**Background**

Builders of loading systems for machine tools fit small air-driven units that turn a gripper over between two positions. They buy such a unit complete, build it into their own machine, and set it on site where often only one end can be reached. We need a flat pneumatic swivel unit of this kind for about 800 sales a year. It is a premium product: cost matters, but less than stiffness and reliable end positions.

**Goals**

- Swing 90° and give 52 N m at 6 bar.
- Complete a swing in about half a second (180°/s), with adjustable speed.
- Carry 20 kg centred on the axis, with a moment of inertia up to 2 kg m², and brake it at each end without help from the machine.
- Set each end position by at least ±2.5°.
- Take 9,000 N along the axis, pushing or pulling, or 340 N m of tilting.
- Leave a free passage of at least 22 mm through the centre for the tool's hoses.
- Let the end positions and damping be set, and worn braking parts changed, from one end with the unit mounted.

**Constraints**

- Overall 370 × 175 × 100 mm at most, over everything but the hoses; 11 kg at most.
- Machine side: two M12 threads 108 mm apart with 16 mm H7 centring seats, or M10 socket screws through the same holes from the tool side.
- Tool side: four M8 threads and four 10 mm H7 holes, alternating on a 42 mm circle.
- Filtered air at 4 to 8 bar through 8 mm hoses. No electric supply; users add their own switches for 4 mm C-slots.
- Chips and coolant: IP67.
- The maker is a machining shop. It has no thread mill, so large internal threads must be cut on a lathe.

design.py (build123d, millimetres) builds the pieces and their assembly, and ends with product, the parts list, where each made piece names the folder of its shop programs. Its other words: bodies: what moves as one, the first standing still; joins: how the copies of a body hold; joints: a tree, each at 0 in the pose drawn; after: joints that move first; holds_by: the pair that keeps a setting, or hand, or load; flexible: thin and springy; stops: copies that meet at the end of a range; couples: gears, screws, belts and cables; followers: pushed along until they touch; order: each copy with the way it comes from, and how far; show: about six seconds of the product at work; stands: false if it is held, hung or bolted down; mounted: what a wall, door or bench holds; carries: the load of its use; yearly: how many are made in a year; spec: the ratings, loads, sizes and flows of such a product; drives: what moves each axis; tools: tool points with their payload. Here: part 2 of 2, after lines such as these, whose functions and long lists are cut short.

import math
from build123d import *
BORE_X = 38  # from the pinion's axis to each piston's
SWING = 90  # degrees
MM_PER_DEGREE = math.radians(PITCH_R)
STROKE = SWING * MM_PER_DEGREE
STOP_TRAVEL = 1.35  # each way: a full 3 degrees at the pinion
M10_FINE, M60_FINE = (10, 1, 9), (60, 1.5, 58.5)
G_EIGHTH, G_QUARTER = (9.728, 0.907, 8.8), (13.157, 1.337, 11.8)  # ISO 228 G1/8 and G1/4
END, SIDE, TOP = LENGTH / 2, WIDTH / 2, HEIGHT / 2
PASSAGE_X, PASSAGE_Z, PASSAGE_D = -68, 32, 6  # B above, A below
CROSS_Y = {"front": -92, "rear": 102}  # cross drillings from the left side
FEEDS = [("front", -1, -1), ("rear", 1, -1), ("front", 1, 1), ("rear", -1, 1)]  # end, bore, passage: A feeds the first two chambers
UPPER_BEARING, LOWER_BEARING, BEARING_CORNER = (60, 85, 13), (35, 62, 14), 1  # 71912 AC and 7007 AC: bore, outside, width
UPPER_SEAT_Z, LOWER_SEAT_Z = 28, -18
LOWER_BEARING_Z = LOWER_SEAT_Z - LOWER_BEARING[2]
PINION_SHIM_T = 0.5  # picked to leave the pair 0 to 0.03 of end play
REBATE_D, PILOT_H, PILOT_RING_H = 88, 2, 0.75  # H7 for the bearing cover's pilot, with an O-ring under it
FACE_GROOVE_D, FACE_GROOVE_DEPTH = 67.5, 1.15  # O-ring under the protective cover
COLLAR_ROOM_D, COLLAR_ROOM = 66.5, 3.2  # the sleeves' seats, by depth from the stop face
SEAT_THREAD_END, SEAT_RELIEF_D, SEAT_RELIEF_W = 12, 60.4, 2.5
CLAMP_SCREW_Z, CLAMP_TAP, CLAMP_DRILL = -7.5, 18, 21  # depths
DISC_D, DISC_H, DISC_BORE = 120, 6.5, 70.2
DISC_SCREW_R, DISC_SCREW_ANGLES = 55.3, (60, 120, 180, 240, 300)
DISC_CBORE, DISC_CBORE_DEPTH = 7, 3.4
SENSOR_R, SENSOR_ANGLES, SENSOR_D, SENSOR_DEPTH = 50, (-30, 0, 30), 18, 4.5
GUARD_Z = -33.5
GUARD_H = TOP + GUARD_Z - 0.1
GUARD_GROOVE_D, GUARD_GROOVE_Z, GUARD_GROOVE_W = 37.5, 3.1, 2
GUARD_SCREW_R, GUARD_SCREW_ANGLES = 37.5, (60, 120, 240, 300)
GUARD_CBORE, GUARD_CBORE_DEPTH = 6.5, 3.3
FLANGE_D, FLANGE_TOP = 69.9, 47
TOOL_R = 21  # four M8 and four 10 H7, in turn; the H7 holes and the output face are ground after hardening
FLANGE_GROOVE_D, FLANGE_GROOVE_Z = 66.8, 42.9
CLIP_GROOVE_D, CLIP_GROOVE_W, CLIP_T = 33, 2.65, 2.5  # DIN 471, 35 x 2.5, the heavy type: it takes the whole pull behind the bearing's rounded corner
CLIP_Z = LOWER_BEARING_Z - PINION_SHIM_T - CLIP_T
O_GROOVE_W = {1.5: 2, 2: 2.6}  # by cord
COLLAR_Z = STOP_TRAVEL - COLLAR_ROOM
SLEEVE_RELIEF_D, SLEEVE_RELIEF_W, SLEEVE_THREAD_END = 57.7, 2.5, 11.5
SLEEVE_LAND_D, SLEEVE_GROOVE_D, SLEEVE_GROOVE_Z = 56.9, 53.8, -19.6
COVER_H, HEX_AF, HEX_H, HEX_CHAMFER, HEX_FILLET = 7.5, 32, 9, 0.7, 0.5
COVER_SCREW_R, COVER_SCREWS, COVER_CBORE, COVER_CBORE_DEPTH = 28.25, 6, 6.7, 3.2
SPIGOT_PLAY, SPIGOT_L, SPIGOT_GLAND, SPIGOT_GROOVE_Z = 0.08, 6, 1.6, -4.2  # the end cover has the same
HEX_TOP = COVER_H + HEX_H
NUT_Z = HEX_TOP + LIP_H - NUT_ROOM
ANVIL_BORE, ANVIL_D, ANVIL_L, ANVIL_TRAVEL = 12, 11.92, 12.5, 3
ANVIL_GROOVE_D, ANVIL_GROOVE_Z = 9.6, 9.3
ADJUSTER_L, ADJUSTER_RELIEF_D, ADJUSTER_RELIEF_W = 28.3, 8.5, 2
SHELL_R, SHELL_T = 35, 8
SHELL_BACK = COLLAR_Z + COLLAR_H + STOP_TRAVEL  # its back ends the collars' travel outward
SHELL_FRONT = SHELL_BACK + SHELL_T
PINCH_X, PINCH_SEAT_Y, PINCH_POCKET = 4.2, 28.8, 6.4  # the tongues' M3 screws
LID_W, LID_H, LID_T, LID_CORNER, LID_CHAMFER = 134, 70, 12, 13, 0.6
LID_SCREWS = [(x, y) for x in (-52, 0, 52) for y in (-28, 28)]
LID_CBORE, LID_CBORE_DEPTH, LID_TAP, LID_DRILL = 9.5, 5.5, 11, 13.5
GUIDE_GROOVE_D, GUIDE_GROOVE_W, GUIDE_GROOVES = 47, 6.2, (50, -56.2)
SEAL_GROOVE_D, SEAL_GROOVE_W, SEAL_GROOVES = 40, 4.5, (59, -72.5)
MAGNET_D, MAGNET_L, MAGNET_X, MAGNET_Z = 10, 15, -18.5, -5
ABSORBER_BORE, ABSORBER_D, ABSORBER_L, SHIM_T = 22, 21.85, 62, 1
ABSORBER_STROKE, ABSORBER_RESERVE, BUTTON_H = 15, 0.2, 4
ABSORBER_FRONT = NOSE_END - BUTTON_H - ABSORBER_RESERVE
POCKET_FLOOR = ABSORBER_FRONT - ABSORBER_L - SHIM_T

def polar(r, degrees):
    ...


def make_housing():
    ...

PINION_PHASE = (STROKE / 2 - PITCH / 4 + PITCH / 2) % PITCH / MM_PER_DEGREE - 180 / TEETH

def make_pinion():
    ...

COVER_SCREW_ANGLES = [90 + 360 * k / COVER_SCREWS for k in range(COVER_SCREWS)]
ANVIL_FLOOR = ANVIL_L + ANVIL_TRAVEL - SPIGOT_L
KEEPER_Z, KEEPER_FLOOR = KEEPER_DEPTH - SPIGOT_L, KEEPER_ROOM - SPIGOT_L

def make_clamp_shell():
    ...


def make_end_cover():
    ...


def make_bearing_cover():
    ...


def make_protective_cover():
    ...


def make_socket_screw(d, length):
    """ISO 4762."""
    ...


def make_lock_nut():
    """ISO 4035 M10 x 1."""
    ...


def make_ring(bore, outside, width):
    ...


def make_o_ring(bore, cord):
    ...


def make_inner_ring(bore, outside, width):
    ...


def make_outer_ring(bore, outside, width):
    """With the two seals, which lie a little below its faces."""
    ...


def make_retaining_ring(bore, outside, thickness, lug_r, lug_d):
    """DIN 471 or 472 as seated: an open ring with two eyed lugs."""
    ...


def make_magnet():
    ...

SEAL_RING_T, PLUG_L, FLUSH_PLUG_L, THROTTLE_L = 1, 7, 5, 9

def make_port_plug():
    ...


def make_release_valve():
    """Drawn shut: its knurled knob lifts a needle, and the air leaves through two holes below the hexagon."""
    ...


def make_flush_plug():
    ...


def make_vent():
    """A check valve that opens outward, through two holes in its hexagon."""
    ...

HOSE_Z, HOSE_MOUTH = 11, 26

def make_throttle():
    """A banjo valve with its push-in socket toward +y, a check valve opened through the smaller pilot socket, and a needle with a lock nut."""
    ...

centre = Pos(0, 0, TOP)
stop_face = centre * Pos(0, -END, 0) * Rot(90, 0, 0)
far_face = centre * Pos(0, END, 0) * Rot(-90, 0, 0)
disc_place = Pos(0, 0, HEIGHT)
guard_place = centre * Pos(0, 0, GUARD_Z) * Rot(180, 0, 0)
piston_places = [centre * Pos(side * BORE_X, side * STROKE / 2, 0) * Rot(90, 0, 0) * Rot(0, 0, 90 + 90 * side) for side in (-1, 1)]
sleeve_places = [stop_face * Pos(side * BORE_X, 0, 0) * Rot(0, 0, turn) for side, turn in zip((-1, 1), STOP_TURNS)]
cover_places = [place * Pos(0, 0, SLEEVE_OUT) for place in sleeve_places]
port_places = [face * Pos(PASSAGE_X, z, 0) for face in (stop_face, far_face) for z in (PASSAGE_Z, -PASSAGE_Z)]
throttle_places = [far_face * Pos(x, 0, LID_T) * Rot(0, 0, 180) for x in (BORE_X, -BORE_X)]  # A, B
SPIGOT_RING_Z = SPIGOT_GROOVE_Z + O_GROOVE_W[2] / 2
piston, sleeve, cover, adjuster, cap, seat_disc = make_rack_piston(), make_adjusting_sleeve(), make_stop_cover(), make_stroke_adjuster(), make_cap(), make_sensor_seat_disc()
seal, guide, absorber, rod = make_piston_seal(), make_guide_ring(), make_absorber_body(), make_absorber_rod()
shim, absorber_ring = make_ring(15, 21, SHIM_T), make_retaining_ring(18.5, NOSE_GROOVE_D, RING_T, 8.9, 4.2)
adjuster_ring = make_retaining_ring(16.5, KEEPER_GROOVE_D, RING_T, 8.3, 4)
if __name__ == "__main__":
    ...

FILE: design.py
    plug, release_valve, flush_plug, throttle, nut = make_port_plug(), make_release_valve(), make_flush_plug(), make_throttle(), make_lock_nut()
    plug_ring, throttle_ring = make_ring(10, 13.5, SEAL_RING_T), make_ring(13.4, 18, SEAL_RING_T)
    m3x8, m3x10, m5x16 = make_socket_screw(3, 8), make_socket_screw(3, 10), make_socket_screw(5, 16)
    sleeve_ring, spigot_ring, lid_ring, anvil_ring = make_o_ring(53, 2), make_o_ring(46, 2), make_o_ring(48, 2), make_o_ring(9.5, 1.5)
    assembly = Compound(children=[
        centre * make_housing(),  # Housing-1
        centre * Rot(0, 0, PINION_PHASE) * make_pinion(),  # Pinion-1
        *[place * piston for place in piston_places],  # Rack piston
        disc_place * make_bearing_cover(),  # Bearing cover-1
        guard_place * make_protective_cover(),  # Protective cover-1
        far_face * make_end_cover(),  # End cover-1
        stop_face * make_clamp_shell(),  # Clamp shell-1
        *[place * sleeve for place in sleeve_places],  # Adjusting sleeve
        *[place * cover for place in cover_places],  # Stop cover
        *[place * Pos(0, 0, -SPIGOT_L) * adjuster for place in cover_places],  # Stroke adjuster
        *[place * Pos(0, 0, KEEPER_Z) * adjuster_ring for place in cover_places],  # Adjuster retaining ring
        *[place * Pos(0, 0, NUT_Z) * nut for place in cover_places],  # Lock nut
        *[place * Pos(0, 0, HEX_TOP) * cap for place in cover_places],  # Cap
        *[disc_place * Pos(*polar(SENSOR_R, a), DISC_H - SENSOR_DEPTH) * Rot(0, 0, a - 90) * seat_disc for a in SENSOR_ANGLES],  # Sensor seat disc
        centre * Pos(0, 0, UPPER_SEAT_Z) * make_outer_ring(*UPPER_BEARING),  # Upper bearing outer ring-1
        centre * Pos(0, 0, UPPER_SEAT_Z) * make_inner_ring(*UPPER_BEARING),  # Upper bearing inner ring-1
        centre * Pos(0, 0, LOWER_BEARING_Z) * make_outer_ring(*LOWER_BEARING),  # Lower bearing outer ring-1
        centre * Pos(0, 0, LOWER_BEARING_Z) * make_inner_ring(*LOWER_BEARING),  # Lower bearing inner ring-1
        centre * Pos(0, 0, CLIP_Z + CLIP_T) * make_ring(35, 45, PINION_SHIM_T),  # Pinion shim-1
        centre * Pos(0, 0, CLIP_Z) * make_retaining_ring(CLIP_GROOVE_D, 40.6, CLIP_T, 20.2, 6),  # Pinion retaining ring-1
        centre * Pos(0, 0, FLANGE_GROOVE_Z + O_GROOVE_W[2] / 2) * make_o_ring(66, 2),  # Flange O-ring-1
        guard_place * Pos(0, 0, GUARD_GROOVE_Z + GUARD_GROOVE_W / 2) * make_o_ring(35, 1.5),  # Journal O-ring-1
        disc_place * Pos(0, 0, -PILOT_H - PILOT_RING_H / 2) * make_o_ring(85, 1),  # Bearing cover O-ring-1
        centre * Pos(0, 0, GUARD_Z + FACE_GROOVE_DEPTH / 2) * make_o_ring(66, 1.5),  # Protective cover O-ring-1
        *[place * Pos(0, 0, z + SEAL_GROOVE_W / 2) * seal for place in piston_places for z in SEAL_GROOVES],  # Piston seal
        *[place * Pos(0, 0, z + GUIDE_GROOVE_W / 2) * Rot(0, 0, 90) * guide for place in piston_places for z in GUIDE_GROOVES],  # Guide ring
        piston_places[1] * Pos(MAGNET_X, 0, MAGNET_Z - MAGNET_L / 2) * make_magnet(),  # Magnet-1
        *[place * Pos(0, 0, z) * shim for place in piston_places for z in (POCKET_FLOOR, ABSORBER_FRONT)],  # Fitting disc
        *[place * Pos(0, 0, ABSORBER_FRONT) * absorber for place in piston_places],  # Absorber body
        *[place * Pos(0, 0, ABSORBER_FRONT + out) * rod for place, out in zip(piston_places, (ABSORBER_RESERVE, ABSORBER_STROKE))],  # Absorber rod
        *[place * Pos(0, 0, ABSORBER_FRONT + SHIM_T) * absorber_ring for place in piston_places],  # Absorber retaining ring
        *[place * Pos(0, 0, SLEEVE_GROOVE_Z + O_GROOVE_W[2] / 2) * sleeve_ring for place in sleeve_places],  # Sleeve O-ring
        *[place * Pos(0, 0, SPIGOT_RING_Z) * spigot_ring for place in cover_places],  # Cover O-ring
        *[far_face * Pos(x, 0, SPIGOT_RING_Z) * lid_ring for x in (-BORE_X, BORE_X)],  # End cover O-ring
        *[place * Pos(0, 0, ANVIL_GROOVE_Z + O_GROOVE_W[1.5] / 2 - SPIGOT_L) * anvil_ring for place in cover_places],  # Adjuster O-ring
        *[place * plug_ring for place in port_places],  # Plug sealing ring
        *[place * Pos(0, 0, SEAL_RING_T) * plug for place in port_places[2:]],  # Port plug
        *[place * Pos(0, 0, SEAL_RING_T) * release_valve for place in port_places[:2]],  # Release valve
        *[centre * Pos(-SIDE, CROSS_Y[end], passage * PASSAGE_Z) * Rot(0, -90, 0) * flush_plug for end, _, passage in FEEDS],  # Flush plug
        centre * Pos(-SIDE, 0, 0) * Rot(0, -90, 0) * make_vent(),  # Vent valve-1
        *[place * throttle_ring for place in throttle_places],  # Throttle sealing ring
        *[place * Pos(0, 0, SEAL_RING_T) * throttle for place in throttle_places],  # Throttle valve
        stop_face * Pos(0, CLAMP_SCREW_Z, SHELL_FRONT) * make_socket_screw(8, 25),  # Clamp screw-1
        *[stop_face * Pos(x, PINCH_SEAT_Y, SHELL_BACK + SHELL_T / 2) * Rot(-90, 0, 0) * m3x8 for x in (-PINCH_X, PINCH_X)],  # Tongue screw
        *[place * Pos(*polar(COVER_SCREW_R, a), COVER_H - COVER_CBORE_DEPTH) * m3x10 for place in cover_places for a in COVER_SCREW_ANGLES],  # Stop cover screw
        *[disc_place * Pos(*polar(DISC_SCREW_R, a), DISC_H - DISC_CBORE_DEPTH) * m3x8 for a in DISC_SCREW_ANGLES],  # Bearing cover screw
        *[guard_place * Pos(*polar(GUARD_SCREW_R, a), GUARD_H - GUARD_CBORE_DEPTH) * m3x8 for a in GUARD_SCREW_ANGLES],  # Protective cover screw
        *[far_face * Pos(x, y, LID_T - LID_CBORE_DEPTH) * m5x16 for x, y in LID_SCREWS],  # End cover screw
    ])


def copies(name, *numbers):
    return [f"{name}-{n}" for n in numbers]


def thread(size, male, start, end):
    return {"male": male, "d": size[0], "pitch": size[1], "from": start, "to": end}


def piston_body(n):
    pairs = [copy for name in ("Piston seal", "Guide ring", "Fitting disc") for copy in copies(name, 2 * n - 1, 2 * n)]
    return [f"{name}-{n}" for name in ("Rack piston", "Absorber body", "Absorber retaining ring")] + pairs + (["Magnet-1"] if n == 2 else [])


def cover_screws(n):
    return copies("Stop cover screw", *range(COVER_SCREWS * (n - 1) + 1, COVER_SCREWS * n + 1))


def stop_body(n):
    return [f"{name}-{n}" for name in ("Adjusting sleeve", "Sleeve O-ring", "Stop cover", "Cover O-ring", "Adjuster retaining ring", "Lock nut", "Cap")] + cover_screws(n)


FRONT, REAR, ABOVE, BELOW, LEFT, RIGHT = [0, -1, 0], [0, 1, 0], [0, 0, 1], [0, 0, -1], [-1, 0, 0], [1, 0, 0]


def put(names, way, travel):
    return {"put": names if isinstance(names, list) else [names], "from": way, "travel": travel}


def piston_steps(n, *more):
    return {"group": f"piston {n}", "steps": [
        {"put": [f"Rack piston-{n}"]},
        *more,
        {"put": copies("Guide ring", 2 * n - 1, 2 * n), "in_place": "wound"},
        put(f"Piston seal-{2 * n - 1}", FRONT, 60),
        put(f"Piston seal-{2 * n}", REAR, 20),
        put(f"Fitting disc-{2 * n - 1}", FRONT, 80),
        put([f"Absorber body-{n}", f"Absorber rod-{n}"], FRONT, 80),
        put(f"Fitting disc-{2 * n}", FRONT, 30),
        put(f"Absorber retaining ring-{n}", FRONT, 30)]}


def stop_steps(n):
    return [
        {"group": f"adjuster {n}", "steps": [{"put": [f"Stroke adjuster-{n}"]}, put(f"Adjuster O-ring-{n}", FRONT, 25)]},
        {"group": f"stop {n}", "steps": [{"put": [f"Stop cover-{n}"]}, put(f"Cover O-ring-{n}", REAR, 15), put(f"@adjuster {n}", REAR, 35),
                                        put(f"Adjuster retaining ring-{n}", REAR, 15), put(f"Lock nut-{n}", FRONT, 20)]},
        put(f"@stop {n}", FRONT, 30),
        put(cover_screws(n), FRONT, 30)]


def at(place, x, y, z):
    return [round(v, 2) for v in (place * Pos(x, y, z)).position]


BLACK, ANODISED, SEAL = "blackened steel", "#7d7a68 anodised aluminium", "black rubber"
STOP_TURN = 360 * STOP_TRAVEL / M60_FINE[1]
ADJUSTER_TURN = 360 * ANVIL_TRAVEL / M10_FINE[1]
UPPER, LOWER = "sealed angular contact ball bearing 71912 AC-2RZ, 60 x 85 x 13", "sealed angular contact ball bearing 7007 AC-2RZ, 35 x 62 x 14"
ABSORBER = "hydraulic shock absorber for pressure rooms to 10 bar, 22 x 15 stroke, 70 J, spring return"
SIDES = ((1, "A", -1), (2, "B", 1))

# Supply: air at 6 bar (4 to 8) from an outside 5/2 valve, by 8 mm hoses to the two throttle valves. Nothing in the unit is electric.
# Each throttle's check valve is opened by a 4 mm pilot hose from a tee in the other's hose. When the supply fails, both shut the air in.
# The absorbers are sized for throttled strokes: after the air has been dumped, a soft-start valve in the supply brings it back slowly.
# Port A feeds the right rear and left front chambers and swings the pinion clockwise to stop B; port B feeds the other two and brings it back.
product = {
    "name": "Flat pneumatic swivel unit, size 50",
    "yearly": 800,
    "pieces": {
        "Housing": {"folder": "housing", "material": "aluminium 6061-T6", "finish": ANODISED,
                    "threads": [thread(M60_FINE, False, [x, COLLAR_ROOM - END, 0], [x, SEAT_THREAD_END - END, 0]) for x in (-BORE_X, BORE_X)]},
        "Pinion": {"folder": "pinion", "material": "case-hardening steel 16MnCr5", "finish": "steel"},
        "Rack piston": {"folder": "rack_piston", "material": "alloy steel 42CrMo4", "finish": "steel"},
        "Bearing cover": {"folder": "bearing_cover", "material": "aluminium 6061-T6", "finish": ANODISED},
        "Protective cover": {"folder": "protective_cover", "material": "aluminium 6061-T6", "finish": ANODISED},
        "End cover": {"folder": "end_cover", "material": "aluminium 6061-T6", "finish": ANODISED},
        "Clamp shell": {"folder": "clamp_shell", "material": "alloy steel 42CrMo4", "finish": BLACK},
        "Adjusting sleeve": {"folder": "adjusting_sleeve", "material": "steel C45", "finish": BLACK,
                             "threads": [thread(M60_FINE, True, [0, 0, COLLAR_Z - SLEEVE_RELIEF_W], [0, 0, -SLEEVE_THREAD_END])]},
        "Stop cover": {"folder": "stop_cover", "material": "alloy steel 42CrMo4", "finish": BLACK, "threads": [thread(M10_FINE, False, [0, 0, NUT_Z], [0, 0, ANVIL_FLOOR])]},
        "Stroke adjuster": {"folder": "stroke_adjuster", "material": "steel C45", "finish": BLACK,
                            "threads": [thread(M10_FINE, True, [0, 0, ANVIL_L + ADJUSTER_RELIEF_W], [0, 0, ADJUSTER_L])]},
        "Cap": {"folder": "cap", "material": "PP", "finish": "#222222 plastic"},
        "Sensor seat disc": {"folder": "sensor_seat_disc", "material": "PP", "finish": "#0a4aa8 plastic"},
        "Upper bearing outer ring": {"bought": UPPER, "material": "steel", "finish": "steel", "grams": 135},
        "Upper bearing inner ring": {"bought": UPPER, "material": "steel", "finish": "steel", "grams": 65},
        "Lower bearing outer ring": {"bought": LOWER, "material": "steel", "finish": "steel", "grams": 100},
        "Lower bearing inner ring": {"bought": LOWER, "material": "steel", "finish": "steel", "grams": 50},
        "Pinion retaining ring": {"bought": "retaining ring DIN 471 35 x 2.5, heavy type", "material": "spring steel", "finish": BLACK, "flexible": True},
        "Pinion shim": {"bought": "shim ring DIN 988 35 x 45 x 0.5", "material": "steel", "finish": "steel"},
        "Adjuster retaining ring": {"bought": "retaining ring DIN 472 20 x 1", "material": "spring steel", "finish": BLACK, "flexible": True},
        "Absorber retaining ring": {"bought": "retaining ring DIN 472 22 x 1", "material": "spring steel", "finish": BLACK, "flexible": True},
        "Absorber body": {"bought": ABSORBER, "material": "steel", "finish": BLACK, "grams": 120},
        "Absorber rod": {"bought": ABSORBER, "material": "steel", "finish": "chrome", "grams": 12},
        "Fitting disc": {"bought": "shim ring DIN 988 15 x 21 x 1", "material": "steel", "finish": "steel"},
        "Piston seal": {"bought": "pneumatic piston seal 50 x 40 x 4, NBR", "material": "rubber NBR", "finish": SEAL},
        "Guide ring": {"bought": "slit guide ring 50 x 47 x 6, filled PTFE", "material": "PTFE", "finish": "#7a5a3a plastic", "flexible": True},
        "Magnet": {"bought": f"MAGNET {MAGNET_D}x{MAGNET_L}"},
        "Flange O-ring": {"bought": "ORING 66x2", "material": "rubber NBR"},
        "Journal O-ring": {"bought": "ORING 35x1.5", "material": "rubber NBR"},
        "Bearing cover O-ring": {"bought": "ORING 85x1", "material": "rubber NBR"},
        "Protective cover O-ring": {"bought": "ORING 66x1.5", "material": "rubber NBR"},
        "Sleeve O-ring": {"bought": "ORING 53x2", "material": "rubber NBR"},
        "Cover O-ring": {"bought": "ORING 46x2", "material": "rubber NBR"},
        "End cover O-ring": {"bought": "ORING 48x2", "material": "rubber NBR"},
        "Adjuster O-ring": {"bought": "ORING 9.5x1.5", "material": "rubber NBR"},
        "Plug sealing ring": {"bought": "sealing ring DIN 7603 A 10 x 13.5 x 1", "material": "aluminium", "finish": "aluminium"},
        "Throttle sealing ring": {"bought": "sealing ring G1/4, 13.4 x 18 x 1", "material": "aluminium", "finish": "aluminium"},
        "Port plug": {"bought": "pneumatic blanking plug G1/8 x 7, low head 14 x 2, 5 key", "material": "steel", "finish": "zinc steel", "threads": [thread(G_EIGHTH, True, [0, 0, 0], [0, 0, -PLUG_L])]},
        "Release valve": {"bought": "hand-operated release valve G1/8 x 7, 13 hexagon, knurled knob, 10 bar", "material": "brass", "finish": "nickel", "threads": [thread(G_EIGHTH, True, [0, 0, 0], [0, 0, -PLUG_L])]},
        "Flush plug": {"bought": "short taper socket plug R1/8 x 5, 5 key, sealant coated", "material": "steel", "finish": "zinc steel", "threads": [thread(G_EIGHTH, True, [0, 0, 0], [0, 0, -FLUSH_PLUG_L])]},
        "Vent valve": {"bought": "relief vent R1/8, 11 hexagon, opens at 0.2 bar, sealant coated", "material": "brass", "finish": "nickel", "threads": [thread(G_EIGHTH, True, [0, 0, 0], [0, 0, -FLUSH_PLUG_L])]},
        "Throttle valve": {"bought": "banjo throttle with pilot-operated check valve G1/4, 8 mm push-in, 4 mm pilot push-in, at most 70 high, 10 bar", "material": "brass", "finish": "nickel", "grams": 110,
                           "threads": [thread(G_QUARTER, True, [0, 0, 0], [0, 0, -THROTTLE_L])]},
        "Lock nut": {"bought": "ISO4035 M10x1"},
        "Clamp screw": {"bought": "ISO4762 M8x25", "finish": BLACK},
        "Tongue screw": {"bought": "ISO4762 M3x8", "finish": BLACK},
        "Stop cover screw": {"bought": "ISO4762 M3x10", "finish": BLACK},
        "Bearing cover screw": {"bought": "ISO4762 M3x8", "finish": "zinc steel"},
        "Protective cover screw": {"bought": "ISO4762 M3x8"},
        "End cover screw": {"bought": "ISO4762 M5x16"},
    },
    "bodies": {
        "housing": ["Housing-1"],
        "pinion": ["Pinion-1", "Upper bearing inner ring-1", "Lower bearing inner ring-1", "Pinion shim-1", "Pinion retaining ring-1", "Flange O-ring-1"],
        **{f"piston {name}": piston_body(n) for n, name, _ in SIDES},
        **{f"absorber rod {name}": [f"Absorber rod-{n}"] for n, name, _ in SIDES},
        **{f"stop {name}": stop_body(n) for n, name, _ in SIDES},
        **{f"adjuster {name}": [f"Stroke adjuster-{n}", f"Adjuster O-ring-{n}"] for n, name, _ in SIDES},
    },
    "joins": [
        ["Upper bearing inner ring-1", "Pinion-1", "press"],
        ["Upper bearing outer ring-1", "Housing-1", "press"], ["Lower bearing outer ring-1", "Housing-1", "press"],
        ["Magnet-1", "Rack piston-2", "glue"],
        *[[f"Cap-{n}", f"Stop cover-{n}", "snap"] for n in (1, 2)],
        *[[disc, "Bearing cover-1", "snap"] for disc in copies("Sensor seat disc", 1, 2, 3)],
    ],
    "joints": [
        # With both stops screwed out it runs from -3 to 93; listed with the stops at their middle settings
        {"name": "swivel", "type": "hinge", "on": "housing", "moves": "pinion", "at": [0, 0, TOP], "axis": BELOW, "range": [0, SWING]},
        *[{"name": f"stroke {name}", "type": "slide", "on": "housing", "moves": f"piston {name}", "at": [side * BORE_X, 0, TOP], "axis": [0, -side, 0], "range": [0, STROKE]} for _, name, side in SIDES],
        {"name": "absorber A", "type": "slide", "on": "piston A", "moves": "absorber rod A", "at": [-BORE_X, -END, TOP], "axis": FRONT, "range": [-ABSORBER_RESERVE, ABSORBER_STROKE - ABSORBER_RESERVE]},
        {"name": "absorber B", "type": "slide", "on": "piston B", "moves": "absorber rod B", "at": [BORE_X, STROKE - END, TOP], "axis": FRONT, "range": [-ABSORBER_STROKE, 0]},
        *[{"name": f"end position {name}", "type": "screw", "on": "housing", "moves": f"stop {name}", "at": [side * BORE_X, -END, TOP], "axis": FRONT, "pitch": M60_FINE[1],
           "range": [-STOP_TURN, STOP_TURN], "after": {"swivel": SWING / 2}, "holds_by": ["Clamp shell-1", f"Adjusting sleeve-{n}"]} for n, name, side in SIDES],
        *[{"name": f"damping stroke {name}", "type": "screw", "on": f"stop {name}", "moves": f"adjuster {name}", "at": [side * BORE_X, -END, TOP], "axis": FRONT, "pitch": M10_FINE[1],
           "range": [0, ADJUSTER_TURN], "holds_by": [f"Lock nut-{n}", f"Stroke adjuster-{n}"]} for n, name, side in SIDES],
    ],
    "couples": [{"follows": f"stroke {name}", "drive": "swivel", "ratio": MM_PER_DEGREE, "between": [f"Rack piston-{n}", "Pinion-1"]} for n, name, _ in SIDES],
    "followers": [{"joint": f"absorber {name}", "between": [f"Absorber rod-{n}", f"Stroke adjuster-{n}"], "toward": 1} for n, name, _ in SIDES],
    "stops": [
        {"joint": "swivel", "at": 0, "between": ["Rack piston-1", "Stop cover-1"]}, {"joint": "swivel", "at": SWING, "between": ["Rack piston-2", "Stop cover-2"]},
        *[{"joint": f"damping stroke {name}", "at": turn, "between": [f"Stroke adjuster-{n}", f"{piece}-{n}"]}
          for n, name, _ in SIDES for turn, piece in ((0, "Adjuster retaining ring"), (ADJUSTER_TURN, "Stop cover"))],
    ],
    # 2 x 1178 N at 6 bar and 88% efficiency, on a radius of 25, is 52 N m at 180 degrees a second; the peak is at 8 bar.
    "drives": [{"joint": "stroke A", "by": ["Housing-1", "Rack piston-1"], "rated": 2070, "peak": 2760, "speed": 79, "brake": False}],
    "tools": [{"on": "Pinion-1", "at": [0, 0, TOP + FLANGE_TOP], "payload_kg": 20}],
    # Socket screws are 12.9. The covers' screws go in with medium threadlocker; the clamp screw takes 24 N m, the tongue screws 1.2 N m.
    "order": [
        {"put": ["Housing-1"]},
        put(copies("Flush plug", 1, 2, 3, 4), LEFT, 15),
        put(copies("Plug sealing ring", 1, 2), FRONT, 10), put(copies("Release valve", 1, 2), FRONT, 20),
        put(copies("Plug sealing ring", 3, 4), REAR, 10), put(copies("Port plug", 1, 2), REAR, 20),
        put("Vent valve-1", LEFT, 15),
        # The greased pistons are pushed in by a setting gauge that keys into their timing slots and lands on the far face: A at its stop depth,
        # B a stroke behind it, both racks square. It stays until the pinion is in.
        piston_steps(1), put("@piston 1", REAR, 280),
        piston_steps(2, put("Magnet-1", RIGHT, 25)), put("@piston 2", REAR, 260),
        # The lower bearing reaches into the window between the pistons' heads, so it follows them.
        put(["Lower bearing outer ring-1", "Lower bearing inner ring-1"], BELOW, 30),
        {"group": "pinion", "steps": [{"put": ["Pinion-1"]}, put(["Upper bearing outer ring-1", "Upper bearing inner ring-1"], BELOW, 90), put("Flange O-ring-1", ABOVE, 15)]},
        # The pinion comes down on a mandrel through its bore, its dot to the right. It slides into mesh and into the lower bearing; only the last 9 mm are pressed.
        put("@pinion", ABOVE, 95),
        put("Pinion shim-1", BELOW, 20), put("Pinion retaining ring-1", BELOW, 20), put("Protective cover O-ring-1", BELOW, 15),
        {"group": "guard", "steps": [{"put": ["Protective cover-1"]}, put("Journal O-ring-1", BELOW, 10)]},
        put("@guard", BELOW, 20), put(copies("Protective cover screw", 1, 2, 3, 4), BELOW, 25),
        put("Bearing cover O-ring-1", ABOVE, 15), put("Bearing cover-1", ABOVE, 20), put(copies("Bearing cover screw", 1, 2, 3, 4, 5), ABOVE, 25),
        put(copies("Sensor seat disc", 1, 2, 3), ABOVE, 15),
        {"group": "end cover", "steps": [{"put": ["End cover-1"]}, put(copies("End cover O-ring", 1, 2), FRONT, 15)]},
        put("@end cover", REAR, 20), put(copies("End cover screw", 1, 2, 3, 4, 5, 6), REAR, 35),
        *[step for n in (1, 2) for step in (
            {"group": f"sleeve {n}", "steps": [{"put": [f"Adjusting sleeve-{n}"]}, put(f"Sleeve O-ring-{n}", REAR, 15)]}, put(f"@sleeve {n}", FRONT, 40))],
        put("Clamp shell-1", FRONT, 25), put("Clamp screw-1", FRONT, 40),
        *stop_steps(1), *stop_steps(2),
        put(copies("Throttle sealing ring", 1, 2), REAR, 10), put(copies("Throttle valve", 1, 2), REAR, 25),
        put(copies("Tongue screw", 1, 2), ABOVE, 25),
        put(copies("Cap", 1, 2), FRONT, 20),
    ],
    "show": [
        {"move": {"swivel": SWING}, "seconds": 1}, {"move": {"swivel": SWING}, "seconds": 0.5}, {"move": {"swivel": 0}, "seconds": 1}, {"move": {"swivel": 0}, "seconds": 0.5},
        {"move": {"swivel": SWING}, "seconds": 1}, {"move": {"swivel": SWING}, "seconds": 0.5}, {"move": {"swivel": 0}, "seconds": 1},
    ],
    "mounted": ["Housing-1"],
    "stands": False,
    "carries": [{"on": ["Pinion-1"], "newtons": 9000, "way": way} for way in (BELOW, ABOVE)],
    "spec": {
        "grams": 9500,
        "ip": 67,
        "mates": [["Housing-1", "M12"], ["Pinion-1", "M8"], ["Pinion-1", f"PCD {2 * TOOL_R}"]],
        "work": [{"drive": "stroke A", "by": "fluid", "out": "swivel", "travel": SWING, "newtons": 52000, "rated": 2356}],
        "loads": [{"joint": "swivel", "newton_metres": 69}, {"in": "Housing-1", "bar": 8},
                  {"on": "Stroke adjuster-1", "newtons": 6000, "way": FRONT, "at": at(cover_places[0], 0, 0, -SPIGOT_L)}],  # the absorber's peak, on the anvil
        "flows": [
            {"of": "air", "bar": 6, "in": at(throttle_places[0], 0, HOSE_MOUTH - 2, HOSE_Z + SEAL_RING_T), "out": [-BORE_X, -END, TOP + 20], "bore": 4},
            {"of": "air", "bar": 6, "in": at(throttle_places[1], 0, HOSE_MOUTH - 2, HOSE_Z + SEAL_RING_T), "out": [BORE_X, -END, TOP + 20], "bore": 4},
        ],
    },
}
